**Kick-off memo: robot vacuum and mop**

We mould plastic parts and small gear drives for household appliances. A retail chain already sells a floor station that charges, empties and refills. It now wants the machine that belongs to it: a battery-powered robot that vacuums and wet-mops by itself. Its customers have hard floors with rugs and don't want to clean twice. Plan for 40,000 a year.

The robot must:
- pass under furniture with 110 mm clear, and turn on the spot between chair legs 420 mm apart (soft bristles may bend)
- weigh at most 4 kg empty, so that it can be carried upstairs in one hand
- drive at 0.25 m/s or more and cross 15 mm door sills
- run for 1.3 hours at full power, with 5 kPa of suction
- hold 0.2 L of dirt (up to 0.15 kg) and 0.1 kg of water
- mop right up to the skirting board on at least one side, and keep its wet parts off rugs with 8 mm pile
- find its way in unlit rooms and stop at stairs
- let the owner clear hair from the brushes and change the mop cloth without tools
- meet IEC 60335-2-2.

The station is fixed, and the robot backs into it. Its two charging pins stand 28 mm apart about the rear centreline, 40 mm above the floor, and give 20 V. Its suction mouth and water nozzle meet the robot's left flank, 54° round from the rear centreline. The mouth is 33 mm above the floor and the nozzle 54 mm.

The works cost aim is €120 without the station. We have no paint shop, and our largest press locks with 400 t.

## Design

### What a sill asks of the wheels
With 4 kg and 0.25 kg of dirt and water, a wheel carries at most 4.25 × 9.81 / 2 = 21 N. A 70 mm tyre touches a 15 mm sill √(35² − 20²) = 29 mm ahead of its axle, so each wheel briefly needs 0.60 N m. For 0.25 m/s it must turn at 68 rpm.

### Filling a 350 mm disc without tipping it
The axles lie on the body's middle line, so the robot turns about its own centre. A 160 mm roller runs between the wheels, the bin sits above and behind it, then comes the fan. Two mop pads fill the rear underside. Caster, battery and main board go in front.

With the pads lifted, nothing behind the axles touches a level floor, so the centre of mass must stay ahead of them. I estimate it 14 mm ahead and 46 mm high with bin and tank full, so the robot rears beyond atan(14/46) = 17°. That takes a steel block of 136 × 14 × 22 mm, 0.33 kg, in front of the battery.

| Question | Chosen | Rejected |
|---|---|---|
| Finding the way | Laser scanner in a turret, top at 99.5 mm | Camera alone: 84 mm high, but in unlit rooms sees no farther than its lamp |
| Mopping | Two spinning 130 mm pads | Fixed cloth: scrubs only as fast as the robot drives |
| Reaching the wall | One pad swings out on a pin | Slide: two guides to keep clean in a wet place |
| Lifting the pads | Pad motors turn backward | Two lift motors: more motors, gears and leads against €120 |
| Slow drives | One gear train, used five times | Five bought gearmotors: our own gear moulding stands idle |

### One gear train for wheels, pads and side brush
Two stages of 12 to 46 teeth and one of 9 to 34 give 55.5 to 1. These teeth are the same in all five drives; motors, cases and output shafts differ. I allow 85 % efficiency for three stages and 95 % for a belt.

| Axis | Needs, N m | Motor and reduction give, N m |
|---|---|---|
| Wheel, 82 rpm | 0.3; 0.60 at a sill | 0.0104 × 55.5 × 0.85 = 0.49; 0.8 in short peaks |
| Pad, 180 rpm | 0.2 | 0.0067 × 55.5 × 0.85 = 0.32 |
| Side brush, 150 rpm | 0.05 | 0.0023 × 55.5 × 0.85 = 0.11 |
| Roller, 1,000 rpm | 0.085 | 0.032 × 4.2 × 0.95 = 0.13 |
| Pad swing | 0.45 | clutch, 0.12 × 7.5 = 0.9 |
| Scanner, 300 rpm | 0.004 | 0.0016 × 6 × 0.95 = 0.009 |

The wheel's gearbox is also its swing arm, and lets the wheel drop 31 mm to stay on the floor. The 5 mm axle runs in two bronze bushes 16 mm apart. The wheel's centre lies 13.5 mm beyond the nearer one, which carries 21 × 29.5 / 16 = 39 N. At a sill the gear's teeth can add 16 N, which makes 55 N on 5 × 4 mm, or 2.8 MPa.

### Pads that spin, lift and swing
Two lugs on each pad shaft run in helical grooves inside a sleeve. Forward, they push the sleeve down and then spin it. Backward, a friction ring holds the sleeve and it climbs 11.5 mm in a third of a turn. The pad hangs 1.5 mm lower when it is off the floor, which leaves 10 mm under the cloth.

The right pad's gearbox turns 62° about its motor's axis, 52.2 mm from the pad's. The cloth then ends 8 mm beyond the body's side. A small gearmotor with an overload clutch drives it, 90 teeth to 12. One bracket holds both this motor and the gearbox's upper pivot, so the gears' centre distance hardly depends on the chassis.

### From the roller to the station's ports
The roller's housing floats, so the fins follow the floor. A rubber bellows joins it to the bin. Air passes the filter and a bought blower, and leaves through foam and the rear grille. The blade tips run at 94 m/s, which promises about 0.5 × 1.2 × 94² = 5.3 kPa.

The station's mouth and nozzle decide the left rear. The bin's corner is cut off for an emptying port, a tube leads from there to the wall, and the water tank lies over the tube with its refill valve 21 mm above the mouth.

### Materials and what the tools ask
| Pieces | Material | Process |
|---|---|---|
| Chassis, skins, bin, ducts, pad discs | ABS | Injection moulding |
| Wheel arms, caster fork, swing bracket | PA6-GF30 | Injection moulding |
| Pinions, output gears, cam followers | PA6 | Injection moulding |
| Double and slow gears, pulleys, plugs | Acetal | Injection moulding |
| Lift sleeves and cams | PBT-GF30 | Injection moulding, welded |
| Tyres; roller fins | TPE; silicone | Overmoulding; compression moulding |
| Axles, pad shafts | C10C steel | Cold heading |
| Charging contacts; heat spreader | Brass; aluminium | Stamping |
| Gaskets, mop cloths | Foam, felt | Die cutting |

Moulded walls are mostly 2 to 2.5 mm thick, with about 1° of draft on the large faces. The largest mouldings cover at most π × 17.5² = 962 cm². At 0.3 t/cm² that locks with 290 t, so the 400 t press takes one per shot, not two. Whether it has the hours for 40,000 of each a year must be worked out from the cycle times. Colour comes with the plastic and grain from the mould, as we can't paint.

### Supply, leads and bought parts
A 14.4 V, 7 Ah pack of eight 3.5 Ah cells holds 101 Wh. We buy the pack, motors, blower, pump, bearings, optics and sensors. Leads to the wheel arms, roller housing and swinging pad have slack. The scanner gets its power through two facing coils, so no lead twists. The top shell's leads have loops and are plugged while it is held up.

### Building and servicing
Gearboxes, roller unit and scanner are built on the bench. The chassis takes the caster from below, and wheels, brush drive, roller unit, fan, pad drives and tank from above, then front sensors, weight and board. Top shell, bumper and strip follow. Battery, roller guard, side brush and pads go in from below, then bin and lid from above. The owner opens the guard by two finger catches, and pulls the side brush off its barbed spindle and the pads off their magnets.

### Check against the brief
The larger pack asked for below isn't in the model that follows yet; it can't be released without it.

| Target | Verdict |
|---|---|
| 110 mm clear | Met: 99.5 mm |
| Legs 420 mm apart | Met with the right pad swung in: 381 mm across the pads' outermost points |
| 4 kg | Met as drawn: 3.5 kg by estimate. Eight 5 Ah cells would add about 8 × 0.022 = 0.18 kg, and 3.7 kg is too near the limit for an estimate: the robot must be weighed with the larger pack |
| 0.25 m/s | Met: 0.30 m/s |
| 15 mm sill | To be tested: the torque is there, but the tyre blocks must hook the edge, and the roller guard meets it at about the same time. With the caster on the sill, the tail would sink 15 × 172 / 131.5 = 20 mm, but the lifted pads are only 10 mm up. So they touch the floor and take load off the wheels; whether the wheel springs then press hard enough for grip must be worked out; if not, it needs stronger springs or more pad lift |
| 1.3 h | Missed if all drives run at the steady torques above: 25 W at the motors' shafts is 38 W from the pack if the motors are 65 % efficient. With 40 W for the blower and about 4 W for pump and electronics that makes 82 W, and 101 Wh / 82 W = 1.2 h. Eight 2.4 Ah cells, in the same room, would give 0.8 h. The pack must hold 1.3 × 82 = 107 Wh, or 107 / 0.8 = 133 Wh if it may lose a fifth by ageing. Eight 5 Ah cells of 21 × 70 mm would give 144 Wh, but make the pack about 10 mm longer and 6 mm thicker; how pocket, weight and main board make room for it has to be worked out |
| 5 kPa | To be tested: the estimated 5.3 kPa leaves little for filter and leaks; if it falls short, the blower must be faster or larger |
| 0.2 L of dirt | Not shown: by estimate about 0.26 L up to the lid, but 0.055 L of it lies round the inlet flap, which must stay free to open, so 0.205 L is left. For this the bin's lower front wall stands only 3 mm behind the roller housing, and the lid's finger wells are 12 mm deep; with the wall 1.5 mm further back and wells of 15 mm, 0.19 L would be left. So small a margin needs the exact volume from the model before release; if that is short, the bin must grow |
| 0.1 kg of water | To be tested: the tank is 25.5 mm deep inside and the last 1 mm stays in, so 42 cm² × 24.5 mm = 0.103 L can be used. For this its floor and lid are 1.5 mm thick, and its front wall stands less than 2 mm behind the wheel housing; with 2 mm and a wall 1.5 mm further back, it would be 41 cm² × 23.5 mm = 0.096 L. A taller tank would crowd the hose and leads above it. How full the tank gets before its vent closes must be tried |
| Skirting board | To be tested: the right cloth reaches it if the robot keeps within 8 mm of the wall |
| 8 mm pile | To be tested: 10 mm above the tyres' footing on the level, but if the caster sinks 1.5 mm less than the tyres, the cloths' rear edge touches, and the sleeves need more lift |
| Unlit rooms, stairs | To be tested: scanner and six drop sensors |
| No tools | Met for roller, cloths and side brush. A screw would hold the brush more firmly, but needs a screwdriver; so two barbs on the spindle snap through its hub, and let go at about 15 N by estimate. A test must show that rugs don't pull it off |
| Station | Positions met; sealing to be tested |
| IEC 60335-2-2 | To be tested; nothing exceeds 20 V |
| €120 | Not costed; the shared gear train and the reversing pad motors serve it, but a priced parts list must come before release |

Weak spots I accept: a tenth of the mass is ballast, and the middle gear stage runs acetal on acetal and relies on grease. The sharp inside corners of bin, chassis and scanner base still need judging.

design.py (build123d, millimetres) builds the pieces and their assembly, and ends with product, the parts list, where each made piece names the folder of its shop programs. Its other words: bodies: what moves as one, the first standing still; joins: how the copies of a body hold; joints: a tree, each at 0 in the pose drawn; stops: copies that meet at the end of a range; couples: gears, screws, belts and cables; followers: pushed along until they touch; rolls: how it runs on the floor; springs: their two ends; cables: drawn only; order: each copy with the way it comes from, and how far; show: about six seconds of the product at work; along: threaded on before the wire is fixed; bends: pressed aside as the other moves; limbs: a latch, tab or flap that bends as part of its piece; yearly: how many are made in a year; spec: the ratings, loads, sizes and flows of such a product; drives: what moves each axis; tools: tool points with their payload. Part 1 of 4:

FILE: design.py
"""Robot vacuum and mop, 350 across. The front is towards -y; +x is the robot's left."""
import functools
import math

from build123d import *


# Mouldings and their screws
WALL, THIN, RIB, DRAFT = 2.5, 2, 1.6, 1.0
PILOT, CLEAR, BOSS = 2.3, 3.2, 6.6  # for 2.9 thread-forming screws
SMALL_PILOT, SMALL_CLEAR, SMALL_BOSS = 1.75, 2.4, 5.4  # for 2.2 thread-forming screws
TIGHT, PLAY, GLUE = 0.08, 0.25, 0.15  # press, running and glued fits, on the diameter
GASKET_T, GASKET_GAP = 1.5, 1  # foam, free and squeezed

# Skin
LIP_R, LIP_Z, LIP_TOP = 175, 25.3, 31.5
SKIN_R, SKIN_Z, SKIN_LEAN = 173.9, 32.6, 2.7
EDGE_Z, RIM_Z, DECK_Z, DECK_R, DECK_T = 81.1, 82, 82.5, 151, 2.5
SHELL_Z, SHELL_R, FLANGE_R, SEAM = 79.2, 165, 156, 3
CEILING = SHELL_Z - WALL
WINDOW_W, WINDOW_H, WINDOW_R, WINDOW_Z = 131, 33, 7, 53.3
BEVEL_W, BEVEL_H, BEVEL_R, BEVEL_Z, BEVEL_DEPTH = 155, 40, 12, 54, 2
BUMPER_TRAVEL, BUMPER_BOSS_Z, STRIP_SCREW_R, STRIP_SEAT_Z = 4, 34, 168.5, 22.8
STRIP_SCREW_ANGLES = (-57, -29, 0, 29, 57)
STRIP_GAPS = ((11, 24), (45.5, 54), (62, 73))  # degrees from the front, on both sides
BUMPER_PEGS, PEG_D, SIDE_FLOAT = [(x, -16) for x in (-158.5, 158.5)], 4, (1.6, 1.9)  # pushed so far aside, the bumper is cammed so far back
BUTTONS, BUTTON_D, BUTTON_TOP = [(x, -131) for x in (-12.5, 12.5)], 18, 83.7
BUTTON_SCREWS, BUTTON_BOARD_Z, BUTTON_BOARD = [(x, -131) for x in (-28, 28)], 72.4, (66, 22)
DECK_PEGS = [(x, -82) for x in (-120, 120)]
LID_MAGNETS = [(-86, -20), (86, -20), (-60, 128)]
SCOOP, SCOOP_Z = (-14, 14, 143, 168.5), 71  # for a finger under the lid's edge
GRILLE_X, GRILLE_Z, GRILLE_SLOT = range(-50, 51, 25), (53.5, 58.5, 63.5), (22, 3.4)

# Chassis
BELLY_Z, BELLY_R, DISH_R, CHASSIS_R, KERB_Z, KERB_UNDER = 10, 139, 160, 165.7, 25.5, 23.3
RAMP_FOOT, STRIP_Z = (152, 14.1), 19  # the belly takes a threshold over from the bumper's strip
REAR_Z, STEP_Y = 19, 40.8  # the floor is raised over the pads
FLOOR_T, RIB_H = 3, 10
FLOOR, REAR_FLOOR = BELLY_Z + FLOOR_T, REAR_Z + FLOOR_T
PILLARS, PILLAR_TOP = [(114, -96), (-80, -80), (-140, 81), (-76, 142), (104, 125)], 68
FRONT_RIBS = [(x, -44, x, -66) for x in (-84, -44, -16, 0)] + [(-50, -44, 10, -44), (-52, -71.5, -91, -71.5), (28, -130, 90, -130), (34, -113, 34, -148), (90, -113, 90, -130)]
BIN_RIBS = [(x, 25.5, x, 39) for x in range(-60, 61, 30)] + [(-70, 25.5, 70, 25.5)]
REAR_RIBS = [(-50, 132, -76, 142), (50, 80, 50, 86), (76, 45, 137, 45), (128, 45, 128, 72), (102, 45, 102, 58)]
SHELL_RIBS, COLLAR_Z, APRON_Z = [(x, -106, x, 22) for x in (-86, 86)] + [(s * 46, -96, s * 124, -96) for s in (-1, 1)], 70.5, 52
DROP_R, DROP_ANGLES, DROP_Z, REAR_DROP = 153.5, (-58, -18.5, 18.5, 58), 19, (150, 52, 21.5)  # ahead of the wheels and the caster, and behind the wheels
SILL_ANGLE, SILL_Z, SILL_NOTCHES = 12.8, 38.1, (-20, 20)  # the dark wall under the pane
DISH_RIBS = (11.5, 17.5, 23.5)  # degrees from the front, in the strip's first gaps
DROP_SIZE, CARPET, CARPET_D, CARPET_Z = (14, 8, 7), (-33, -138), 13, 18
BATTERY_X, BATTERY_Y, BATTERY_TOP, PACK = (-48, 88), (-110, -70), 51.5, (134, 37.5, 37.5)
COVER_X_TABS, COVER_Y_TABS, COVER_TAB, COVER_T = (-30, 62), (-117, -63), 14, 3
COVER_SCREWS = [(x, y) for x in COVER_X_TABS for y in COVER_Y_TABS]
PLUG_BAY, BATTERY_PLUG, PLUG_SIZE = (103, -103, -79), (97, -91), (5.4, 12.8, 13)  # the bay takes the pack's plug and its folded lead
WEIGHT, WEIGHT_AT, WEIGHT_HOLES = (136, 14, 22), (22, -120.3, 31.6), [(-64, 0), (56, 0)]  # it keeps the caster down when the pads are lifted
BOARD_AT, BOARD_SIZE, BOARD_T = (19, -90, 57.5), (130, 66), 1.6
BOARD_HOLE_D, BOARD_HOLES, SPREADER, GAP_T = 2.7, [(x, y) for x in (-48, 48) for y in (-14, 14)], (108, 42, 1.5), 1.5
SPREADER_Z, SPREADER_HOLE = BOARD_AT[2] - GAP_T - SPREADER[2], SMALL_BOSS + 0.2
SOCKETS = {  # on the main board's edges: the middle of the mouth, and the way it faces
    "right pad": (-50, 33, 90), "swing": (-32, 33, 90), "scanner": (-17, 33, 90), "roller": (-5.5, 33, 90), "dock": (3.5, 33, 90), "fan": (15.5, 33, 90), "left pad": (34.5, 33, 90), "left wheel": (53.5, 33, 90),
    "right wheel": (-65, 14, 180), "right rim": (-65, 0, 180), "brush": (-65, -11, 180), "left rim": (65, 14, 0), "beacon": (65, 1.5, 0), "battery": (65, -14, 0),
    "right front": (-50, -33, 270), "camera": (-19, -33, 270), "buttons": (4, -33, 270), "left front": (26, -33, 270), "speaker": (42, -33, 270)}
WIFI_AT, ANTENNA = (-33, -11), (-64, -106)
CONTACTS, CONTACT_Z, CONTACT_W, CONTACT_H, CONTACT_T, CONTACT_REACH = [(x, 163) for x in (-14, 14)], 32, 12, 13, 0.5, 6.5
SPEAKER, SPEAKER_D = (82, -122), 20
BEACON, BEACON_SIZE, BEACON_Z = (0, 165), (10, 5, 22), 40  # the receiver by which it backs into the dock

# The gear train of wheels, pads and side brush: two stages of 12 to 46 and a stronger one of 9 to 34
MODULE, PINION_TEETH, WHEEL_TEETH, SHIFT, BACKLASH, FACE = 0.6, 12, 46, 0.3, 0.1, 3.2
LAST_MODULE, LAST_TEETH, LAST_SHIFTS, LAST_TIP, LAST_FACE = 0.8, (9, 34), (0.42, -0.16), 4.6, 5.8
CENTRES = MODULE * (PINION_TEETH + WHEEL_TEETH) / 2
STAGES, MOTOR_X = (LAST_TEETH[1] / LAST_TEETH[0], WHEEL_TEETH / PINION_TEETH, WHEEL_TEETH / PINION_TEETH), 3 * CENTRES
LAYERS, PINION_FACE = (2.6, 6.2, 9.8), 4.6
FAST_TOP, SLOW_TOP, COLLAR_FOOT = LAYERS[1] + FACE + 0.2, LAYERS[2] + LAST_FACE + 0.1, 5
CASE_R, CASE_H, CASE_FLOOR, NOSE_R, LID_T = 17.4, 16, 2, 14, 2
SHAFT_D, SEAT_D, BUSH_L, BALL_RACE_L, GEAR_PIN = 5, 8, 4, 2.5, (2, 16)
JOURNAL_D, KNURL_D, LOWER_RACE_Z = SHAFT_D - 0.04, SHAFT_D - 0.3, 1  # a knurled end passes through its bearing
CAN_D, CAN_L, CAN_SCREWS, SHAFT_FLAT = 24.4, 30, [(0, -8.5), (0, 8.5)], 0.5  # a 2430 motor and its face, and the flat of its D shaft

# Wheels
WHEEL_X, WHEEL_R, TYRE_W, RIM_R, BLOCKS, TYRE_GROOVE, SHOULDER = 118, 35, 21, 30.5, 18, 1.2, 1.2
ARM_X, ARM_TILT, ARM_PIVOT, ARM_DROP, TRUNNION_D = 129.5, 10, (56, 19.6), 30, 7.5
HORN_L, HORN_W, HORN_T = 47, 7, 4
WELL_X, WELL_Y, WELL_NOTCH, WELL_TOP, WELL_STEP = (95.5, 151), (-66.5, 38), (105, -27), 72, (131, 60)
WELL_EARS, EAR_T = [(98, 30), (111, -73.5), (158, 10)], 3.5
ANCHOR_Y, ANCHOR_D, WHEEL_SPRING = 34, 4.2, (7, 0.7)
WHEEL_LEAD, WHEEL_SWITCH, SWITCH, SWITCH_HOLES = (96, -38, 61), (133.7, -45), (12.8, 6, 5.8), (3.25, 2.5)
TERMINAL_PITCH, TERMINAL_L, LEVER_ROOT, LEVER_L, LEVER_ANGLE = 5.08, 3.5, -5, 22, 12  # a D2F switch with the long lever

# Caster
CASTER, TRAIL, CASTER_R, CASTER_W, CASTER_WELL_R, CASTER_ROOF, CASTER_BOSS_TOP = (0, -136), 4.5, 11, 20, 22.8, 28.7, 35.3
FORK_R, FORK_Z, FORK_WAIST_Z, FORK_ROOF, STEM_D = 17.5, 5, 13, 24, 4
PROW_R, PROW_Z, PROW_SLOPE, CASTER_PIN = 8.5, 18, 44, (3, 32)  # the prow is a cone round the stem, so that a threshold lifts it and doesn't turn it

# Side brush
BRUSH, BRUSH_TURN, BRUSH_CASE_Z, BRUSH_EARS = (-115.5, -96.2), -20, 50, [(10, -22), (44, -20.5), (40, 21)]
BRUSH_ARMS, BRUSH_PHASE, BRUSH_R, HUB_Z, HUB_TOP, GUARD_TUBE_R = 3, 194, 70, 8.3, 15.5, 12
ARM_END, ARM_SLOPE, SPINDLE_D, SPINDLE_SQUARE, SOCKET_Z, SNAP_D, SNAP_Z = (27.5, 5.4), 42, 8, 5, 11.8, 3.2, 10.2

# Roller
ROLLER_Y, ROLLER_R, ROLLER_X, TUBE_FLATS, FINS, FIN_TWIST = -8, 20, (-87.5, 72.5), (15, 13), 4, 40
HOOD_Z, HOOD_R, HOOD_X, FLANGE_Y, END_CAP, CORE_D = 16, 22, (-89.7, 75), (-39, 23), 13, 21
FLOAT_Y, FLOAT_X, FLOAT_D, FLOAT_LIFT = -52, (-60, 20), 4.4, 6
FLOAT_ANGLE = round(math.degrees(math.asin(FLOAT_LIFT / (ROLLER_Y - FLOAT_Y))), 1)
FLOAT_SCREWS = [(x, FLOAT_Y + y) for x in FLOAT_X for y in (-5.1, 5.1)]
FLOAT_REST, FLOAT_STOP, FLOAT_STOP_Z = (-84, 30.5), (-55, -16), 49.6
FLOAT_SINK = round(math.degrees(math.asin((HOOD_Z - FLOOR) / (FLOAT_REST[1] - FLOAT_Y))), 1)  # the roller lies on the floor by the housing's weight, and can follow it 1.6 down
GUARD_Z, GUARD_MOUTH, GUARD_FRONT, HOOKS, HOOK_W, HOOK_REACH = 4, 14.8, -36.8, (-75, -8, 60), 14, 2.5
CATCHES, CATCH_Y, CATCH_ARM, CATCH_T, CATCH_W, CATCH_BARB, CATCH_TAB_Z = (-60, 45), 20.4, 25, 2.2, 14, 0.8, 6
THROAT, THROAT_TOP = (-30, 30, -2, 12.5), 47.5
PLATE_X, PLATE_T, COVER_X, ROLLER_MOTOR = 77.5, 2, 89.5, (-38.8, 18)  # the centres of a belt of 140
HUB_RACE, HUB_BOSS_D = (10, 15, 4), 18
PLATE_SCREWS, COVER_EAR = [(-35, -0.7), (27, -0.7)], (-22, 28)
BELT_PITCH, BELT_TEETH, BELT_X, BELT_W, DRIVE_SQUARE = 2, (42, 10), 82, 5, 7

# Bin, fan and water
BIN_HALF, BIN_Y, BIN_SHELF, BIN_TOP, BIN_CORNER_Y, SWING_CORNER_Y, PORT_ANGLE = 72, (-8, 72), (25.5, 62), 75.5, 43, 35, 30
BIN_LID_Z, LATCH_Y, LATCH_Z, LATCH_W, LATCH_TAB_Z = BIN_TOP + GASKET_GAP, 13, 64.5, 18, 55
BIN_STOPS, BIN_GUIDES, GRIPS, GRIP, SPIGOT_L = (-30, 30), [(72.3, 42), (-72.3, 31)], [(x, 43) for x in (-24, 24)], (15, 22, 12), 4
BIN_MAGNET, BIN_SWITCH, FILTER, AIR_WINDOW = (-61.5, 35), (-65.5, 33), (86, 10, 50), (-39, 39, 26, 44)
FILTER_WEDGE, FILTER_BARS, INLET_FLAP, INLET_OPEN = 1.6, (-14, 14), (66, 20.4, 0.8), 38
DUCT_TOP, FAN, FAN_R, FAN_H, FAN_INLET = 48, (-10, 111), 32, 24, 30
FAN_SCREWS = [(FAN[0] + 36 * math.cos(math.radians(a)), FAN[1] + 36 * math.sin(math.radians(a))) for a in (90, 215, 325)]
DUCT_Y, DUCT_FOOT, SEAL_T, SEAL_GAP, SEAL_LAND, FAN_Z = 73.4, REAR_FLOOR + GASKET_GAP, 3, 2.25, 2, 50
FAN_OUTLET, OUTLET, EXHAUST_X, MUFFLER_T = (-20.5, 36, 8.5), (21, 17), (-62.8, 14.1), 4
TUBE_ENDS, TUBE_WINGS = ((26, 18.6, 31.4), (24, 14, 33)), 7  # the emptying tube's width, height and level, at the bin and at the wall
CHANNEL_W, CHANNEL_L, TANK_Z, TANK_TOP, TANK_SKIN, TANK_FACE = 26.4, 76, 41, 68, 1.5, 80.5
TANK_SCREWS, TANK_OUTLET, TANK_VENT, VALVE_Z, VALVE_D = [(84, 31), (106, 112)], (112, 92), (140, 55), 54, 7
PUMP, PUMP_TURN, PUMP_D, PUMP_L, NOZZLES = (74, 139), -28, 16, 34, [(-92, 130), (92, 112)]

# Pads
PAD_X, PAD_Y, PAD_D, CLOTH_T, PAD_CASE_Z, PAD_NOSE_R = 66, 107, 130, 4, 55, 15.5
PAD_TURNS, SWING, SKIRT_D, STUB_D, PAD_TUBE_D, PAD_TUBE_Z = (130, 253), 62, 29.6, 6, 29.4, 19.5
LIFT, LIFT_TURN, SLEEVE_R, SLEEVE_Z, SLEEVE_TOP, SLEEVE_WALL = 11.5, 120, 10, 11, 43.2, 1.6
RAMP_R, LUG_Z, LUG_D, LUG_MARGIN, GROOVE_H, CAM_Z = 5.3, 39.8, 2.5, 14.3, 3.8, (17, 23, 24.6)
PAD_FLOAT, DRAIN_R, DRAIN_D, DRAINS = (-1.5, 2.5), (38, 57.5), 5, 12  # a pad follows the floor so far down and up, and its spring presses it on
LEAD_SLOTS, CLOTH_HOLE, DISC_TOP, STEM_FLATS, STEM_TOP = (-25, 250), 30, 7.1, 7, 19.2
SOCKET_FLATS, SOCKET_NOSE_D, SOCKET_FLANGE, PAD_MAGNET = 10.4, 11, (13.3, 14.5), (8, 3)
DRAG_Z, DRAG_T, DRAG_SPLIT, DRAG_SEAT_D, GARTER_D, WIPER_T = (22.6, 27.1), 1.2, 2.4, 25.8, 1.5, 3
LIFT_SENSOR, HALL = (15.3, 31), (7, 5, 2.5)
SECTOR_TEETH, SECTOR_COUNT, SECTOR_Z, SWING_MOTOR_ANGLE, SWING_MOTOR_Z = 90, 20, 68.6, 192, 63
BRACKET_HOLES, BRACKET_R, BRIDGE_Z = [(14, -2), (14, -18)], 6.6, (73.3, 76.3)

# Scanner and front sensors
TURRET, CAP_R, CAP_TOP, CAP_BORE_R, RING_R, SLOT_Z = (0, -70), 36.3, 99.5, 33, 39.5, (83.2, 91)
TURRET_POSTS, TURRET_SCREW_R, POST_W = (-90, 50, 130), 36.2, 4.2
ROTOR_R, ROTOR_Z, ROTOR_TOP, ROTOR_TURN, LENS_X, LENS_D, LENS_Z = 29.5, 76.2, 95.5, 85, 16, 6.4, 87.2
BASE_Z, RACE_Z, SCANNER_BELT_Z, SCANNER_MOTOR_Y, GROOVE_R, CORD_D = 68, 70.6, 74.3, 43, (26.4, 4.4), 1.6
CODE_R, CODE_TEETH, CODE_TOP = 19.6, 15, 73.6
BEZEL_Y, BEZEL_Z, BEZEL_W, BEZEL_H, BEZEL_DEPTH, BEZEL_R = -136, 53.5, 127.6, 29.6, 27, 167
PANE, FUNNEL_X, FUNNEL, FUNNEL_Z, LENSES = (71, 26, 1.5), 43, (10.5, 25), 17, ((24.5, 16), (-27, 13))
BEZEL_SCREWS, SPRING_X, SPRING_Z, SPRING_SEAT_Y = [(x, -131.5) for x in (-44, 44)], 76.5, 55, -148.4
SWITCH_X, SWITCH_Z, STRIKER_Y, STRIKER_Z = 68.3, 47, -149, 62.5  # the striker meets only the lever's tip, so that the switch is never the stop


def sin(degrees):
    return math.sin(math.radians(degrees))


def cos(degrees):
    return math.cos(math.radians(degrees))


def tan(degrees):
    return math.tan(math.radians(degrees))


def polar(radius, degrees, centre=(0, 0)):
    return centre[0] + radius * cos(degrees), centre[1] + radius * sin(degrees)


def spot(place, x=0, y=0, z=0):
    """A point of a placed piece, in the product's frame."""
    return [round(v, 3) for v in (place * Pos(x, y, z)).position]


def way(place, x=0, y=0, z=1):
    return [round(b - a, 4) for a, b in zip(place.position, (place * Pos(x, y, z)).position)]


def skin_r(z):
    return SKIN_R - (z - SKIN_Z) * tan(SKIN_LEAN)


# Where the sub-assemblies stand
ARMS = [Location(Plane((side * ARM_X, 0, WHEEL_R), x_dir=(0, -cos(ARM_TILT), sin(ARM_TILT)), z_dir=(side, 0, 0))) for side in (1, -1)]
PAD_CASES = [Location((side * PAD_X, PAD_Y, PAD_CASE_Z), (0, 0, turn)) for side, turn in zip((1, -1), PAD_TURNS)]
PADS = [case * Pos(0, 0, -PAD_CASE_Z) for case in PAD_CASES]
BRUSH_CASE = Location((*BRUSH, BRUSH_CASE_Z), (0, 0, BRUSH_TURN)) * Rot(180, 0, 0)
GEARBOXES = [*ARMS, *PAD_CASES, BRUSH_CASE]
ROLLER = Location(Plane((0, ROLLER_Y, ROLLER_R), x_dir=(0, 1, 0), z_dir=(1, 0, 0)))
BEZEL = Location(Plane((0, BEZEL_Y, BEZEL_Z), x_dir=(1, 0, 0), z_dir=(0, -1, 0)))
SCANNER = Pos(*TURRET)
_, PIVOT_Y, PIVOT_Z = spot(ARMS[0], *ARM_PIVOT)
HORN_X = ARM_X + CASE_H - HORN_T / 2
SPRING_END = (PIVOT_Y + HORN_W / 2, PIVOT_Z + HORN_L)
PAD_MOTORS = [tuple(spot(case, MOTOR_X)[:2]) for case in PAD_CASES]
SWING_CENTRES = MODULE * (SECTOR_TEETH + PINION_TEETH) / 2
SWING_MOTOR = Location((*polar(SWING_CENTRES, SWING_MOTOR_ANGLE, PAD_MOTORS[1]), SWING_MOTOR_Z), (0, 0, SWING_MOTOR_ANGLE))
BRACKET_POSTS = [tuple(spot(SWING_MOTOR, *at)[:2]) for at in BRACKET_HOLES]
WEIGHT_POSTS = [(WEIGHT_AT[0] + x, WEIGHT_AT[1] + y) for x, y in WEIGHT_HOLES]
DROP_SENSORS = [Location((*polar(DROP_R, a - 90), DROP_Z), (0, 0, a)) for a in DROP_ANGLES] + [Pos(side * REAR_DROP[0], *REAR_DROP[1:]) for side in (-1, 1)]
BIN_CORNER = (BIN_HALF - (BIN_Y[1] - BIN_CORNER_Y) * tan(PORT_ANGLE), BIN_Y[1])
PORT = Location(((BIN_HALF + BIN_CORNER[0]) / 2, (BIN_CORNER_Y + BIN_Y[1]) / 2, 0), (0, 0, PORT_ANGLE))  # its x runs along the emptying channel
ALONG_X, ALONG_Y = Location(Plane.YZ), Location(Plane.XZ)  # the second looks forward
TURRET_SCREWS = [polar(TURRET_SCREW_R, a) for a in TURRET_POSTS]
STRIP_SCREWS = [polar(STRIP_SCREW_R, a - 90) for a in STRIP_SCREW_ANGLES]


# Sketches
def outline(*corners, r=0):
    """A polygon; a third number at a corner is its own radius."""
    with BuildSketch() as sketch:
        Polygon(*[c[:2] for c in corners], align=None)
        for c in corners:
            if radius := c[2] if len(c) > 2 else r:
                fillet(sketch.vertices().sort_by_distance((*c[:2], 0))[0], radius)
    return sketch.face()


def oblong(x0, x1, y0, y1, r=0):
    return outline((x0, y0), (x1, y0), (x1, y1), (x0, y1), r=r)


def centred(width, height, r=0, at=(0, 0)):
    return oblong(at[0] - width / 2, at[0] + width / 2, at[1] - height / 2, at[1] + height / 2, r)


def disc(d, at=(0, 0)):
    with BuildSketch() as sketch:
        with Locations(at):
            Circle(d / 2)
    return sketch.face()


def hexagon(flats):
    return outline(*[polar(flats / 2 / cos(30), a) for a in range(0, 360, 60)])


def hull(*circles):
    """The outline of a belt round circles (x, y, r) that are listed anticlockwise."""
    pairs = list(zip(circles, circles[1:] + circles[:1]))
    normals = [math.degrees(math.atan2(b[1] - a[1], b[0] - a[0]) - math.acos((a[2] - b[2]) / math.dist(a[:2], b[:2]))) for a, b in pairs]
    with BuildSketch() as sketch:
        with BuildLine():
            for (a, b), normal, before in zip(pairs, normals, normals[-1:] + normals[:-1]):
                CenterArc(a[:2], a[2], before, (normal - before) % 360)
                Line(polar(a[2], normal, a), polar(b[2], normal, b))
        make_face()
    return sketch.face()


def slot(a, b, width):
    return hull((*a, width / 2), (*b, width / 2))


def grown(face, by):
    return Face(face.outer_wire().offset_2d(by)) if by else face


def gear(teeth, shift, phase=0, count=None, module=MODULE, tip=None):
    """Involute teeth at 20 degrees, the first at phase. With count, a sector of so many teeth."""
    pitch = module * teeth / 2
    base, tip, root = pitch * cos(20), tip or pitch + module * (1 + shift), pitch - module * (1.25 - shift)
    involute = lambda r: math.sqrt((r / base) ** 2 - 1) - math.acos(base / r)
    half = lambda r: math.degrees((module * (math.pi / 2 + 2 * shift * tan(20)) - BACKLASH / 2) / (2 * pitch) + involute(pitch) - involute(max(r, base)))
    foot = max(base, root)
    flank = (foot, (foot + tip) / 2, tip)
    step, span = 360 / teeth, ((count or teeth) - 1) * 360 / teeth
    with BuildLine() as tooth:
        for side in (-1, 1):
            ThreePointArc(*[polar(r, side * half(r)) for r in flank])
            if root < foot:
                Line(polar(root, side * half(foot)), polar(foot, side * half(foot)))
        Line(polar(tip, -half(tip)), polar(tip, half(tip)))
    with BuildLine() as gap:
        Line(polar(root, half(foot)), polar(root, step - half(foot)))
    edges = [e.moved(Rot(0, 0, k * step)) for k in range(count or teeth) for e in tooth.edges() + gap.edges()[: k + 1 != count]]
    if count:
        edges += [Edge.make_line((0, 0), polar(root, a)) for a in (-half(foot), span + half(foot))]
    return Face(Wire(edges)).moved(Rot(0, 0, phase))


# Bodies and features
def drawn(face, z0, z1, draft=DRAFT):
    """The sketch at z0, drawn to z1 and leaning in by the draft."""
    body = Solid.extrude(face.moved(Pos(0, 0, z0)), (0, 0, z1 - z0))
    if draft:
        body = body.draft([f for f in body.faces() if abs(f.normal_at().Z) < 0.01], Plane((0, 0, z0), z_dir=(0, 0, z1 - z0)), draft)
    return body


def turned(*profile, at=(0, 0), sweep=360, start=0):
    """A profile (r, z) revolved about the upright axis through at."""
    return Solid.revolve(Plane.XZ * outline(*profile), sweep, Axis.Z).moved(Location((*at, 0), (0, 0, start)))


def curved_wall(r, first, last, z0, z1):
    """A wall round the robot's centre, from its root at z0, between two angles."""
    lean = abs(z1 - z0) * tan(0.55)
    plan = outline((0, 0), polar(300, first), polar(300, last))
    return turned((r - WALL, z0), (r, z0), (r - lean, z1), (r - WALL + lean, z1)) & drawn(plan, z0, z1)


def ribs(lines, z0, z1):
    return [drawn(slot(line[:2], line[2:], RIB), z1, z0, -0.55) for line in lines]


def blended(*sections):
    """A ruled loft through (sketch, z)."""
    return Solid.make_loft([face.outer_wire().moved(Pos(0, 0, z)) for face, z in sections], ruled=True)


def pad(face, z0, z1, draft=DRAFT):
    add(drawn(face, z0, z1, draft))


def pocket(face, z0, z1, draft=DRAFT):
    add(drawn(face, z0, z1, draft), mode=Mode.SUBTRACT)


def cut(*bodies):
    add(list(bodies), mode=Mode.SUBTRACT)


def bosses(places, d, z0, z1, draft=DRAFT):
    add([drawn(disc(d, tuple(at[:2])), z0, z1, draft) for at in places])


def holes(places, d, z0, z1, draft=0):
    cut(*[drawn(disc(d, tuple(at[:2])), z0, z1, draft) for at in places])


def pilots(places, d, z0, z1):
    """Holes for thread-forming screws, from their mouths at z0."""
    holes(places, d, z0, z1, 0.55)


def seat(d, z0, z1, at=(0, 0), lead=0.3, grip=None):
    """A straight bore from its mouth at z0, with a lead-in; with grip, only so much at its floor is straight and the rest has draft."""
    sign, r = math.copysign(1, z1 - z0), d / 2
    flare = (abs(z1 - z0) - grip) * tan(DRAFT) if grip else 0
    cut(turned((0, z0), (r + flare + lead, z0), (r + flare, z0 + sign * lead), *([(r, z1 - sign * grip)] if grip else []), (r, z1), (0, z1), at=at))


def d_shaft(d, by=0.0):
    """The section of a motor's shaft with its flat, or of a bore that is so much smaller."""
    return (disc(d - by) & oblong(-d, d, -d, (d - by) / 2 - SHAFT_FLAT)).face()


def d_seat(d, z0, z1):
    """A bore that is pressed on a motor's D shaft, with a lead-in at z0."""
    pocket(d_shaft(d, 0.05), z0, z1, 0)
    cut(blended((d_shaft(d, -0.45), z0), (d_shaft(d, 0.05), z0 + math.copysign(0.3, z1 - z0))))


def flipped(points):
    return [(-x, y) for x, y in points]


ORIGIN = [(0, 0)]


# Gearboxes
def case_plan(nose=NOSE_R):
    return hull((0, 0, CASE_R), (2 * CENTRES, 0, CASE_R), (MOTOR_X, 0, nose), (2 * CENTRES, 0, CASE_R))


def case_screws(nose=NOSE_R):
    return [(CENTRES / 2, -14.6), (CENTRES / 2, 14.6), (MOTOR_X + nose - 2.9, 0)]


def hollow_case(nose=NOSE_R):
    """The room for the gears, with the motor's face, pin bosses and screw bosses."""
    pocket(grown(case_plan(nose), -2), CASE_H, CASE_FLOOR)
    bosses(case_screws(nose), 4.8, CASE_FLOOR, CASE_H, 0.6)
    pilots(case_screws(nose), SMALL_PILOT, CASE_H, CASE_H - 6)
    for x, layer in ((2 * CENTRES, LAYERS[0]), (CENTRES, LAYERS[1])):
        bosses([(x, 0)], 5, CASE_FLOOR, layer - 0.15)
        seat(GEAR_PIN[0] + 0.04, layer - 0.15, 1, (x, 0))
    seat(6.5, 0, CASE_FLOOR, (MOTOR_X, 0))
    holes([(MOTOR_X + x, y) for x, y in CAN_SCREWS], 3.2, 0, CASE_FLOOR)


def lid_plate(nose=NOSE_R):
    """A gearbox lid: plate, locating lugs, the upper ends of the gear pins, and a peg that keeps the pinion on its shaft."""
    pad(case_plan(nose), CASE_H, CASE_H + LID_T)
    bosses([(2 * CENTRES, 0)], 5, CASE_H, FAST_TOP + 0.15)
    bosses([(CENTRES, 0)], 5, CASE_H, CASE_H - 0.25)
    bosses([(1.5 * CENTRES, y) for y in (-14.15, 14.15)], 2.2, CASE_H, CASE_H - 2)
    bosses([(MOTOR_X + 3.2, 0)], 2.6, CASE_H, LAYERS[0] + PINION_FACE + 0.3, 0.6)
    holes([(CENTRES, 0), (2 * CENTRES, 0)], GEAR_PIN[0] + 0.04, FAST_TOP, GEAR_PIN[1] + 1.1)
    holes(case_screws(nose), SMALL_CLEAR, CASE_H, CASE_H + LID_T)


def gear_wheel(teeth, z, width, hub_d, rim_r):
    """The teeth on a rim, with a web in the middle."""
    depth = (width - THIN) / 2
    pad(teeth, z, z + width, 0)
    for face, floor in ((z, z + depth), (z + width, z + width - depth)):
        cut(turned((hub_d / 2, face), (rim_r, face), (rim_r - 0.3, floor), (hub_d / 2 + 0.3, floor)))


def last_wheel(z):
    gear_wheel(gear(LAST_TEETH[1], LAST_SHIFTS[1], module=LAST_MODULE), z, LAST_FACE, 10, 10.3)


def cluster(pinion, length):
    """A wheel of 46 teeth with the next stage's pinion on it."""
    with BuildPart() as part:
        gear_wheel(gear(WHEEL_TEETH, -SHIFT), 0, FACE, 5.4, 11.2)
        pad(pinion, 2, length, 0)
        seat(GEAR_PIN[0] + 0.2, 0, length)
    return part.part


def make_double_gear():
    return cluster(gear(PINION_TEETH, SHIFT, 180 / PINION_TEETH), FAST_TOP - LAYERS[0])


def make_slow_gear():
    return cluster(gear(LAST_TEETH[0], LAST_SHIFTS[0], module=LAST_MODULE, tip=LAST_TIP), SLOW_TOP - LAYERS[1])


def make_output_gear():
    with BuildPart() as part:
        last_wheel(0)
        bosses(ORIGIN, 6.2, LAST_FACE, LAST_FACE + 0.25, 0)
        seat(JOURNAL_D - TIGHT, 0, LAST_FACE + 0.25)
    return part.part


def make_pinion():
    with BuildPart() as part:
        pad(gear(PINION_TEETH, SHIFT, 180 / PINION_TEETH), 0, PINION_FACE, 0)
        d_seat(2, 0, PINION_FACE)
    return part.part


def collared_shaft(z0, step_z, z1, collar_z, collar_d):
    r, end, c = JOURNAL_D / 2, KNURL_D / 2, 0.4  # the knurls on its end and under its gear are drawn smooth
    return [(0, z0), (end - c, z0), (end, z0 + c), (end, step_z), (r, step_z + 0.25), (r, collar_z), (collar_d / 2, collar_z), (collar_d / 2, collar_z + 1), (r, collar_z + 1), (r, z1 - c), (r - c, z1), (0, z1)]


FOLLOWER_Z = (LUG_Z - 3.5, LUG_Z + 1.5)
AXLE = collared_shaft(-16, -0.4, CASE_H + BUSH_L, COLLAR_FOOT, 7)
PAD_SHAFT = collared_shaft(*[z - PAD_CASE_Z for z in FOLLOWER_Z], CASE_H + BALL_RACE_L, LOWER_RACE_Z + BALL_RACE_L, 6.3)


def make_axle():
    with BuildPart() as part:
        add(turned(*AXLE))
    return part.part


# Wheels
def make_left_arm():
    """The wheel's gear case, with its trunnions and the horn that the spring pulls."""
    inner, outer = WELL_X[0] - ARM_X, WELL_X[1] - ARM_X
    horn = lambda length: polar(length, ARM_TILT - 90, ARM_PIVOT)
    with BuildPart() as part:
        pad(case_plan(), CASE_H, 0)
        pad(slot(ARM_PIVOT, (MOTOR_X + 1, 6), 3.4), CASE_H, 0.5)
        pad(slot(horn(26), horn(HORN_L), HORN_W), CASE_H, CASE_H - HORN_T)
        add(turned((0, inner - 2.3), (TRUNNION_D / 2, inner - 2.3), (TRUNNION_D / 2, inner + 0.25), (4.5, inner + 0.25), (5.1, CASE_H), (4.9, outer - 0.25), (TRUNNION_D / 2, outer - 0.25), (TRUNNION_D / 2, outer + 2.3), (0, outer + 2.3), at=ARM_PIVOT))
        hollow_case()
        bosses(ORIGIN, 11.8, CASE_FLOOR, COLLAR_FOOT - 0.1)
        seat(SEAT_D - TIGHT, 0, BUSH_L)
        holes(ORIGIN, SHAFT_D + 0.6, BUSH_L, COLLAR_FOOT)
        holes([ARM_PIVOT], 4.6, outer + 2.3, -6, 0.6)
        holes([ARM_PIVOT], 4.4, inner - 2.3, -8, 0.6)
        holes([horn(HORN_L)], 3, CASE_H, CASE_H - HORN_T, 1)
    return part.part


def make_right_arm():
    return mirror(make_left_arm(), Plane.XZ)


def make_arm_lid():
    with BuildPart() as part:
        lid_plate()
        bosses(ORIGIN, 12, CASE_H + 1, CASE_H + BUSH_L + 0.7)
        seat(SEAT_D - TIGHT, CASE_H, CASE_H + BUSH_L)
        holes(ORIGIN, SHAFT_D + 1.4, CASE_H + BUSH_L, CASE_H + BUSH_L + 0.7)
    return part.part


def wheel_rim():
    half = TYRE_W / 2
    return turned((0, -half), (RIM_R - 0.25, -half), (RIM_R, -1), (RIM_R + 0.8, -0.8), (RIM_R + 0.85, 0), (RIM_R + 0.8, 0.8), (RIM_R, 1), (RIM_R - 0.25, half), (0, half))


def make_wheel_hub():
    half, reach = TYRE_W / 2, ARM_X - WHEEL_X
    with BuildPart() as part:
        add(wheel_rim())
        for side in (1, -1):
            holes(ORIGIN, 2 * (RIM_R - 2), side * half, side * 1.1, DRAFT)
            add([drawn(oblong(4, RIM_R - 1.5, -0.75, 0.75), 0, side * 7, 0.6).moved(Rot(0, 0, a)) for a in range(0, 360, 60)])
        bosses(ORIGIN, 10.6, 0, reach - 0.3)
        bosses(ORIGIN, 10.6, 0, -7.5)
        seat(KNURL_D - TIGHT, reach - 0.3, -5.5, grip=9)
    return part.part


def make_tyre():
    """Two rows of blocks, with a groove between them and chamfered shoulders."""
    half, pitch = TYRE_W / 2, 360 / BLOCKS
    with BuildPart() as part:
        for side in (1, -1):
            bosses(ORIGIN, 2 * (WHEEL_R - 2), 0, side * half)
            block = drawn(outline(polar(RIM_R + 1, -5.4), polar(WHEEL_R, -4.6), (WHEEL_R, 0), polar(WHEEL_R, 4.6), polar(RIM_R + 1, 5.4)), side * TYRE_GROOVE / 2, side * half, 1.5)
            add([block.moved(Rot(0, 0, (k + (side < 0) / 2) * pitch)) for k in range(BLOCKS)])
            cut(turned((WHEEL_R - 0.3 - SHOULDER, side * half), (WHEEL_R + 1, side * half), (WHEEL_R + 1, side * (half - SHOULDER - 1.3))))
        cut(wheel_rim())
    return part.part


def well_plan(by=0.0):
    """The room of the left wheel well, from above."""
    (x0, x1), (y0, y1), (nx, ny) = WELL_X, WELL_Y, WELL_NOTCH
    return outline((x0 - by, y0 - by), (x1 + by, y0 - by), (x1 + by, y1 + by), (nx - by, y1 + by), (nx - by, ny + by, 2), (x0 - by, ny + by), r=2 + by)


def trunnion_seats():
    return drawn(disc(TRUNNION_D + PLAY, (PIVOT_Y, PIVOT_Z)), WELL_X[0] - 2.6, WELL_X[1] + 2.6, 0).moved(ALONG_X)


def saddle_plan():
    return oblong(WELL_X[0] - 4, WELL_X[1] + 4, PIVOT_Y - 5.6, PIVOT_Y + 5.6, 1)


def well_room():
    return drawn(well_plan(), KERB_Z, WELL_TOP) - drawn(oblong(WELL_STEP[0], 200, -100, 100), WELL_TOP, WELL_STEP[1])


def make_left_wheel_housing():
    step_x, roof = WELL_STEP
    top = roof + WALL
    horn_edge = lambda lean, side: PIVOT_Y + (top - PIVOT_Z) * tan(lean) + side * (HORN_W / 2 / cos(lean) + 0.03)
    with BuildPart() as part:
        pad(well_plan(WALL), KERB_Z, WELL_TOP + WALL)
        pocket(oblong(step_x + WALL, 200, -100, 100), WELL_TOP + WALL, top)
        pad(saddle_plan(), KERB_Z, KERB_Z + 6)
        for ear, root in zip(WELL_EARS, ((106, WELL_EARS[0][1]), (WELL_EARS[1][0], -64), (148, WELL_EARS[2][1]))):
            pad(slot(ear, root, 8), KERB_Z, KERB_Z + EAR_T)
        cut(well_room(), trunnion_seats())
        holes(WELL_EARS, CLEAR, KERB_Z + EAR_T, KERB_Z, DRAFT)
        pocket(oblong(HORN_X - HORN_T / 2 - 0.5, HORN_X + HORN_T / 2 + 0.5, horn_edge(0, -1), horn_edge(ARM_DROP, 1)), roof, top, 0)  # its ends are the arm's stops
        bosses([(HORN_X, ANCHOR_Y)], ANCHOR_D + 0.3, top, CEILING - 0.3)
        add(blended((oblong(HORN_X - 1, HORN_X + 1, ANCHOR_Y - 10, ANCHOR_Y + 5), top), (oblong(HORN_X - 0.9, HORN_X + 0.9, ANCHOR_Y - 3, ANCHOR_Y + 3), SPRING_END[1] - WHEEL_SPRING[0] / 2 - 0.3)))
        bosses([(WHEEL_SWITCH[0] + SWITCH_HOLES[1], WHEEL_SWITCH[1] + side * SWITCH_HOLES[0]) for side in (1, -1)], 2 + TIGHT, top, top + 3, 0)
        pocket(centred(12, 6, 2, WHEEL_LEAD[:2]), WHEEL_LEAD[2], WELL_TOP + WALL, -DRAFT)
        pocket(oblong(WHEEL_SWITCH[0] - TERMINAL_L - 1.5, WHEEL_SWITCH[0] + 1, *[WHEEL_SWITCH[1] + side * (SWITCH[0] / 2 + 0.3) for side in (-1, 1)]), top, WELL_TOP + WALL, -DRAFT)  # for the switch's terminals
    return part.part


def make_right_wheel_housing():
    return mirror(make_left_wheel_housing(), Plane.YZ)


def spring(outer, wire, length):
    with BuildPart() as part:  # coils and hooks are drawn as a plain tube
        bosses(ORIGIN, outer, 0, length, 0)
        holes(ORIGIN, outer - 2 * wire, 0, length)
    return part.part


WHEEL_SPRING_L = ANCHOR_Y - ANCHOR_D / 2 - SPRING_END[0] - 0.45
PAD_SPRING, PAD_SPRING_L = (16.2, 0.7), CAM_Z[1] - SOCKET_FLANGE[1]
BUMPER_SPRING, BUMPER_SPRING_L = (6, 0.4), BEZEL_Y - 2 - SPRING_SEAT_Y


def make_wheel_spring():
    return spring(*WHEEL_SPRING, WHEEL_SPRING_L)  # its front hook is 14 long, so that the coils stay behind the wheel's switch


def make_pad_spring():
    return spring(*PAD_SPRING, PAD_SPRING_L)


def make_bumper_spring():
    return spring(*BUMPER_SPRING, BUMPER_SPRING_L)


# Caster
def fork_axle_hole():
    return drawn(disc(CASTER_PIN[0] - TIGHT, (TRAIL, CASTER_R)), -40, 40, 0).moved(ALONG_X)


def make_caster_fork():
    prow = lambda z, by=0.0: PROW_R + (z - FORK_Z) / tan(PROW_SLOPE) - by
    flanks = lambda by: drawn(slot((0, TRAIL), (0, -40), 2 * (FORK_R + 0.06 - by)), PROW_Z, FORK_Z, 0.7)
    nose = lambda z: (hull((0, 0, prow(z)), (30, 30, prow(z) + 23), (-30, 30, prow(z) + 23)), z)
    front = TRAIL - CASTER_R - 0.6
    with BuildPart() as part:
        add(turned((0, FORK_Z), (14.8, FORK_Z), (FORK_R, FORK_WAIST_Z), (FORK_R + 0.06, PROW_Z), (0, PROW_Z), at=(0, TRAIL)) & blended(nose(FORK_Z), nose(PROW_Z)))
        add(turned((0, FORK_Z), (PROW_R, FORK_Z), (prow(PROW_Z - 0.6), PROW_Z - 0.6), (prow(PROW_Z - 0.6) + 0.02, PROW_Z), (0, PROW_Z)) & flanks(0.1))
        add(turned((0, PROW_Z), (15.7, PROW_Z), (15.4, FORK_ROOF + 2, 2), (0, FORK_ROOF + 2), at=(0, TRAIL)) & drawn(oblong(-20, 20, front - 2.4, 30), PROW_Z, FORK_ROOF + 2))
        cut(turned((0, FORK_Z + 3.5), (prow(FORK_Z + 3.5, 3), FORK_Z + 3.5), (prow(PROW_Z, 3), PROW_Z), (0, PROW_Z)) & drawn(oblong(-14.5, 14.5, -30, front - 2.4), PROW_Z, FORK_Z))
        cut(drawn(disc(27.4, (0, TRAIL)), FORK_Z, FORK_ROOF) & drawn(oblong(-CASTER_W / 2 - 0.5, CASTER_W / 2 + 0.5, front, 30), FORK_Z, FORK_ROOF, 0.6))
        for side in (1, -1):
            pocket(centred(1.8, 9, 0.6, (side * 12.9, TRAIL)), FORK_ROOF + 2, FORK_WAIST_Z + 1.5, 0.6)
        bosses(ORIGIN, 9, FORK_ROOF + 1, CASTER_ROOF)
        seat(STEM_D - TIGHT / 2, FORK_ROOF, CASTER_ROOF)
        cut(fork_axle_hole())
    return part.part


def make_caster_wheel():
    half = CASTER_W / 2
    with BuildPart() as part:
        with BuildSketch(Plane.XZ):
            with BuildLine():
                ThreePointArc((8.3, -half), (CASTER_R, 0), (8.3, half))
                Polyline((8.3, half), (1.7, half), (1.6, 0), (1.7, -half), (8.3, -half))
            make_face()
        revolve(axis=Axis.Z)
        for side in (1, -1):
            cut(turned((3.4, side * half), (7, side * half), (6.8, side * 1.2), (3.6, side * 1.2)))
    return part.part


def chamfered(d, length):
    return [(0, 0), (0.4 * d, 0), (d / 2, 0.1 * d), (d / 2, length - 0.1 * d), (0.4 * d, length), (0, length)]


def make_caster_pin():
    with BuildPart() as part:
        add(turned(*chamfered(*CASTER_PIN)))  # the knurl on its last end is drawn smooth
    return part.part


CLIP_Z = CASTER_BOSS_TOP + 0.2
STEM = [(0, FORK_ROOF - 1.3), (3.3, FORK_ROOF - 1.3), (3.3, FORK_ROOF), (STEM_D / 2, FORK_ROOF), (STEM_D / 2, CLIP_Z + 1.7), (STEM_D / 2 - 0.4, CLIP_Z + 2.1), (0, CLIP_Z + 2.1)]


def make_caster_stem():
    with BuildPart() as part:
        add(turned(*STEM))
        cut(turned((1.6, CLIP_Z), (3, CLIP_Z), (3, CLIP_Z + 0.65), (1.6, CLIP_Z + 0.65)))  # groove for a DIN 6799 clip of 3.2
    return part.part


# Side brush
def make_brush_case():
    with BuildPart() as part:
        pad(case_plan(), CASE_H, 0)
        hollow_case()
        bosses(ORIGIN, 5.6, CASE_FLOOR, LAYERS[2] - 0.15)
        holes(ORIGIN, 2.4, 0, LAYERS[2] - 2, 0.6)
    return part.part


def make_brush_lid():
    """It carries the gearbox on three ears, and its tube keeps hair off the spindle."""
    top, end = CASE_H + LID_T, BRUSH_CASE_Z - HUB_TOP - 1
    with BuildPart() as part:
        for x, y in BRUSH_EARS:
            pad(slot((x, y), (x, y / 2), 8), CASE_H, top)
        lid_plate()
        holes(BRUSH_EARS, CLEAR, CASE_H, top)
        bosses(ORIGIN, 2 * GUARD_TUBE_R + 0.4, top, end)
        cut(turned((7.4, end), (GUARD_TUBE_R - 1.7, end), (GUARD_TUBE_R - 2, top), (7.7, top)))
        seat(11 - TIGHT, CASE_H, CASE_H + 12, grip=2.8)
        holes(ORIGIN, SPINDLE_D + 0.6, CASE_H + 12, end, -DRAFT)
    return part.part


def make_brush_gear():
    """Its end is split into two prongs, whose barbs snap through the hub and give way to a pull by hand."""
    shoulder, end, web, tip = [BRUSH_CASE_Z - z for z in (HUB_TOP, SOCKET_Z, SNAP_Z, HUB_Z + 0.3)]
    turn = Rot(0, 0, BRUSH_TURN - BRUSH_PHASE)
    with BuildPart() as part:
        last_wheel(LAYERS[2])
        bosses(ORIGIN, 10, LAYERS[2] + LAST_FACE, CASE_H - 0.15, 0)
        bosses(ORIGIN, SPINDLE_D - 0.2, CASE_H - 0.15, shoulder, 0.55)
        pad(centred(SPINDLE_SQUARE, SPINDLE_SQUARE, 0.6).moved(turn), shoulder, end, 0.55)
        add(turned((0, end - 1), (SNAP_D / 2, end - 1), (SNAP_D / 2, web + 0.05), (SNAP_D / 2 + 0.35, web + 0.55), (1.2, tip), (0, tip)))
        holes(ORIGIN, 3.6, LAYERS[2], end - 9, 0.6)
        pocket(centred(SPINDLE_D + 1, 1).moved(turn), tip, end - 7.5, 0.55)
    return part.part


def arm_point(along, across=0.0):
    """A point near a brush arm's end, in the arm's upright plane."""
    return ARM_END[0] + along * cos(ARM_SLOPE) + across * sin(ARM_SLOPE), ARM_END[1] - along * sin(ARM_SLOPE) + across * cos(ARM_SLOPE)


TUFT_D, TUFT_DEPTH = 2, 4.5
TUFT_AT = Location(Plane((ARM_END[0], 0, ARM_END[1]), x_dir=(0, 1, 0), z_dir=(cos(ARM_SLOPE), 0, -sin(ARM_SLOPE))))
BRUSH_TURNS = [Rot(0, 0, k * 360 / BRUSH_ARMS) for k in range(BRUSH_ARMS)]


def arm_back(drop=0.0):
    x, z = arm_point(0, 1.9 - drop)
    return [(5, HUB_TOP - 0.5 - drop), (x - (HUB_TOP - 0.5 - drop - z) / tan(ARM_SLOPE), HUB_TOP - 0.5 - drop, 16), (x, z)]


def brush_arm():
    root, knee, end = arm_back()
    with BuildPart() as part:
        with BuildLine(Plane.XZ):
            FilletPolyline(root, knee[:2], end, radius=knee[2])
        with BuildSketch(Plane.YZ.offset(root[0])):
            Polygon((-3, root[1] - 3.8), (3, root[1] - 3.8), (3.15, root[1]), (-3.15, root[1]), align=None)
        sweep()
    return part.part


def make_hub_blank():
    arm = brush_arm()
    with BuildPart() as part:
        add(turned((0, HUB_Z), (6.6, HUB_Z, 1.5), (8.4, HUB_TOP), (0, HUB_TOP)))
        add([arm.moved(turn) for turn in BRUSH_TURNS])
        cut(turned((4.8, HUB_TOP), (6.4, HUB_TOP), (6, SOCKET_Z), (4.9, SOCKET_Z)))
        pocket(centred(SPINDLE_SQUARE + 0.2, SPINDLE_SQUARE + 0.2, 0.6), HUB_TOP, SOCKET_Z, 0.55)  # the square drives the brush, and the barbs only keep it on
        holes(ORIGIN, SNAP_D + 0.2, SOCKET_Z, HUB_Z)
        holes(ORIGIN, 5, HUB_Z, SNAP_Z)
    return part.part


def make_brush_hub():
    """The moulding, with a hole drilled in each arm for its tuft."""
    r = TUFT_D / 2
    with BuildPart() as part:
        add(make_hub_blank())
        cut(*[turned((0, 1), (r, 1), (r, -TUFT_DEPTH), (0, -TUFT_DEPTH - r * tan(31))).moved(turn * TUFT_AT) for turn in BRUSH_TURNS])
    return part.part

# Pad drives
def make_pad_case():
    """Gear case with the tube that guides the lift sleeve, and the skirt on which it swings."""
    mouth, shoulder = PAD_TUBE_Z - PAD_CASE_Z, DRAG_Z[1] + 0.2 - PAD_CASE_Z
    guide = lambda foot: drawn(oblong(SLEEVE_R + 0.1, DRAG_SEAT_D / 2 + 0.8, -1.1, 1.1), 0, foot, 0.55)
    with BuildPart() as part:
        pad(case_plan(PAD_NOSE_R), CASE_H, 0)
        bosses(ORIGIN, PAD_TUBE_D, 0, mouth, 0.6)
        pad(oblong(0, LIFT_SENSOR[0] + 0.25, -4, 4), 0, LIFT_SENSOR[1] - 4 - PAD_CASE_Z, 0.6)  # the seat of the switch that senses the lifted pad's magnet
        bosses([(MOTOR_X, 0)], SKIRT_D, 0, -9, 0.6)
        holes([(MOTOR_X, 0)], CAN_D + 1, -9, 0, DRAFT)
        holes(ORIGIN, DRAG_SEAT_D - 1.6, mouth, 0, 0.6)
        holes(ORIGIN, DRAG_SEAT_D, shoulder, mouth, -0.6)
        add([guide(shoulder - 1.7 * (a == 180)).moved(Rot(0, 0, a)) for a in range(0, 360, 60)])  # the longest stands in the drag ring's split
        hollow_case(PAD_NOSE_R)
        bosses(ORIGIN, 11.8, CASE_FLOOR, LOWER_RACE_Z + BALL_RACE_L + 0.4)
        seat(SEAT_D - TIGHT, LOWER_RACE_Z + BALL_RACE_L + 0.4, LOWER_RACE_Z)
        holes(ORIGIN, SEAT_D - 1, 0, LOWER_RACE_Z)
    return part.part


def pad_lid():
    top = CASE_H + LID_T
    lid_plate(PAD_NOSE_R)
    bosses(ORIGIN, 12, top, CASE_H + BALL_RACE_L + 1.2)
    seat(SEAT_D - TIGHT, CASE_H, CASE_H + BALL_RACE_L)
    holes(ORIGIN, SEAT_D - 1, CASE_H + BALL_RACE_L, CASE_H + 5)
    bosses([(MOTOR_X, 0)], STUB_D, top, CEILING - PAD_CASE_Z - 0.3, 0.6)
    holes([(MOTOR_X, 0)], 2.6, CASE_H, top + 2, 0.6)


def make_pad_lid():
    with BuildPart() as part:
        pad_lid()
    return part.part


def make_swing_lid():
    """The right pad's lid, with the toothed sector that swings it out."""
    first = SWING_MOTOR_ANGLE - PAD_TURNS[1] - (SECTOR_COUNT - 3) * 360 / SECTOR_TEETH
    with BuildPart() as part:
        pad(gear(SECTOR_TEETH, -SHIFT, first, SECTOR_COUNT).moved(Pos(MOTOR_X, 0)), SECTOR_Z - PAD_CASE_Z, CASE_H + LID_T, 0)
        holes([(MOTOR_X, 0)], MODULE * SECTOR_TEETH - 6.5, SECTOR_Z - PAD_CASE_Z, CASE_H, 3)
        pad_lid()
    return part.part


def make_swing_pinion():
    with BuildPart() as part:
        pad(gear(PINION_TEETH, SHIFT, 180 / PINION_TEETH), 0, PINION_FACE, 0)
        d_seat(3, 0, PINION_FACE)  # the D shaft of an N20 gearmotor
    return part.part


N20_SCREWS = [(0, -4.5), (0, 4.5)]
BRIDGE = [z - SWING_MOTOR_Z for z in BRIDGE_Z]


def bracket_well():
    return drawn(disc(2 * BRACKET_R), THIN, BRIDGE[1], -DRAFT)


def bridge_plan():
    return hull((0, 0, BRACKET_R + THIN), (-SWING_CENTRES, 0, STUB_D / 2 + 3))


def bracket_mouth():
    """Where the well is open to the sector."""
    return drawn(outline((0, 0), polar(60, 110), (-60, 0), polar(60, 250)), 0, BRIDGE[0]) - drawn(disc(2 * BRACKET_R), 0, THIN, -DRAFT)


def make_swing_bracket():
    """The motor hangs under a well, and a bridge from it carries the pad drive's stub: one piece holds the gears' distance."""
    with BuildPart() as part:
        bosses(ORIGIN, 2 * (BRACKET_R + THIN + 0.3), 0, BRIDGE[1])
        pad(hull((2, -1, 5), (*BRACKET_HOLES[1], 4), (*BRACKET_HOLES[0], 4)), 0, THIN)
        cut(bracket_mouth())
        pad(bridge_plan(), *BRIDGE)
        cut(bracket_well())
        seat(4.1, 0, THIN)
        seat(STUB_D + 0.15, *BRIDGE, (-SWING_CENTRES, 0))
        holes(N20_SCREWS, 1.8, 0, THIN)
        holes(BRACKET_HOLES, SMALL_CLEAR + 0.3, 0, THIN)
    return part.part


def make_pad_shaft():
    with BuildPart() as part:
        add(turned(*PAD_SHAFT))
    return part.part


def make_cam_follower():
    """Two lugs on the pad shaft, which run in the grooves between sleeve and cam."""
    bottom, top = FOLLOWER_Z
    with BuildPart() as part:
        add(turned((0, bottom), (RAMP_R - 0.35, bottom), (RAMP_R - 0.3, LUG_Z), (RAMP_R - 0.35, top), (0, top)))
        add(drawn(disc(LUG_D, (0, LUG_Z)), -7.7, 7.7, 0).moved(ALONG_X))
        seat(KNURL_D - TIGHT, top, bottom)
    return part.part


SLEEVE_BORE, GROOVE_SPAN = 2 * (SLEEVE_R - SLEEVE_WALL), (-LUG_MARGIN, LIFT_TURN + LUG_MARGIN)


def sleeve_bore(z):
    return SLEEVE_BORE - 2 * (z - SLEEVE_Z) * tan(0.55)


def ramp(side, root):
    """The upper (1) or lower (-1) flank of a groove, filled up to root."""
    start, end = GROOVE_SPAN
    flank = lambda a: LUG_Z + side * GROOVE_H / 2 - LIFT * a / LIFT_TURN
    section = lambda a: (Rot(0, 0, a) * (Plane.XZ * oblong(RAMP_R - 1, SLEEVE_R - 1.1, *sorted((flank(a), root))))).outer_wire()
    return Solid.make_loft([section(start - 4 + k * (end - start + 8) / 8) for k in range(9)])


def end_wall(by=0.0):
    """The wall between the two grooves, against which a lug spins the sleeve."""
    start, end = GROOVE_SPAN
    plan = outline(polar(3.5, end - by), polar(SLEEVE_R - 0.8, end - by), polar(SLEEVE_R - 0.8, start + 180 + by), polar(3.5, start + 180 + by))
    return drawn(plan, SLEEVE_TOP - SLEEVE_WALL, CAM_Z[2], 0.55)


def make_left_sleeve():
    """Held back by the drag ring, it is screwed up by the lugs when the shaft turns backward, and down when it turns forward."""
    roof = SLEEVE_TOP - SLEEVE_WALL
    with BuildPart() as part:
        bosses(ORIGIN, 2 * SLEEVE_R, SLEEVE_Z, SLEEVE_TOP, 0.55)
        seat(SLEEVE_BORE, SLEEVE_Z, SLEEVE_Z + 0.4)
        holes(ORIGIN, SLEEVE_BORE, SLEEVE_Z, roof, 0.55)
        for turn in (0, 180):
            add((ramp(1, SLEEVE_TOP + 2) & drawn(disc(2 * SLEEVE_R), CAM_Z[2], roof + 0.5, 0)).moved(Rot(0, 0, turn)))
            add(end_wall().moved(Rot(0, 0, turn)))
        holes(ORIGIN, 2 * RAMP_R + 0.2, CAM_Z[2], roof, 0.55)
        seat(JOURNAL_D + PLAY, SLEEVE_TOP, roof, lead=0.15)
    return part.part


def make_right_sleeve():
    return mirror(make_left_sleeve(), Plane.XZ)


def cam_bore():
    return drawn(hexagon(SOCKET_FLATS + PLAY), CAM_Z[0], CAM_Z[2] + 0.3, 0.55)


def make_left_cam():
    """Welded into the sleeve, it closes the grooves from below, seats the pad's spring and drives the socket by a hexagon."""
    foot, under, floor = CAM_Z
    with BuildPart() as part:
        add([ramp(-1, under + 0.5).moved(Rot(0, 0, turn)) for turn in (0, 180)])
        bosses(ORIGIN, 2 * SLEEVE_R, under, floor, 0)
        add(drawn(disc(sleeve_bore(under)), under, SLEEVE_TOP, 0.65), mode=Mode.INTERSECT)
        cut(*[end_wall(0.6).moved(Rot(0, 0, turn)) for turn in (0, 180)])
        holes(ORIGIN, 2 * RAMP_R, floor, SLEEVE_TOP, -0.55)
        bosses(ORIGIN, PAD_SPRING[0] - 2 * PAD_SPRING[1] - 0.3, under, foot, 0.55)
        cut(cam_bore())
    return part.part


def make_right_cam():
    return mirror(make_left_cam(), Plane.XZ)


def make_pad_socket():
    """It slides in the cam, and holds the pad's stem by a magnet."""
    under, top = SOCKET_FLANGE
    mouth = DISC_TOP + 0.2
    with BuildPart() as part:
        bosses(ORIGIN, PAD_SPRING[0], under, top, 0)
        bosses(ORIGIN, SOCKET_NOSE_D, under, mouth, 0.55)
        pad(hexagon(SOCKET_FLATS), top, STEM_TOP + PAD_MAGNET[1], 0.55)
        pocket(hexagon(STEM_FLATS + 0.15), mouth, STEM_TOP, 0.55)
        cut(blended((hexagon(STEM_FLATS + 1.1), mouth), (hexagon(STEM_FLATS + 0.1), mouth + 0.5)))
        seat(PAD_MAGNET[0] + GLUE, STEM_TOP + PAD_MAGNET[1], STEM_TOP, lead=0.15)
    return part.part


def make_sleeve_ring():
    """It shuts the sleeve, and carries the socket when the pad is off the floor."""
    bore, top = (SOCKET_NOSE_D + PLAY) / 2, SOCKET_FLANGE[0] + PAD_FLOAT[0]
    with BuildPart() as part:
        add(turned((bore + 0.3, SLEEVE_Z - 1), (SLEEVE_R - 0.6, SLEEVE_Z - 1), (SLEEVE_R, SLEEVE_Z), (SLEEVE_BORE / 2, SLEEVE_Z), (SLEEVE_BORE / 2 - 0.02, top), (bore, top), (bore, SLEEVE_Z - 0.7)))
    return part.part


KEEPER = (2.9, 9.5, 5.5, 1.5)  # ISO 7050: thread, length, and the head's width and height
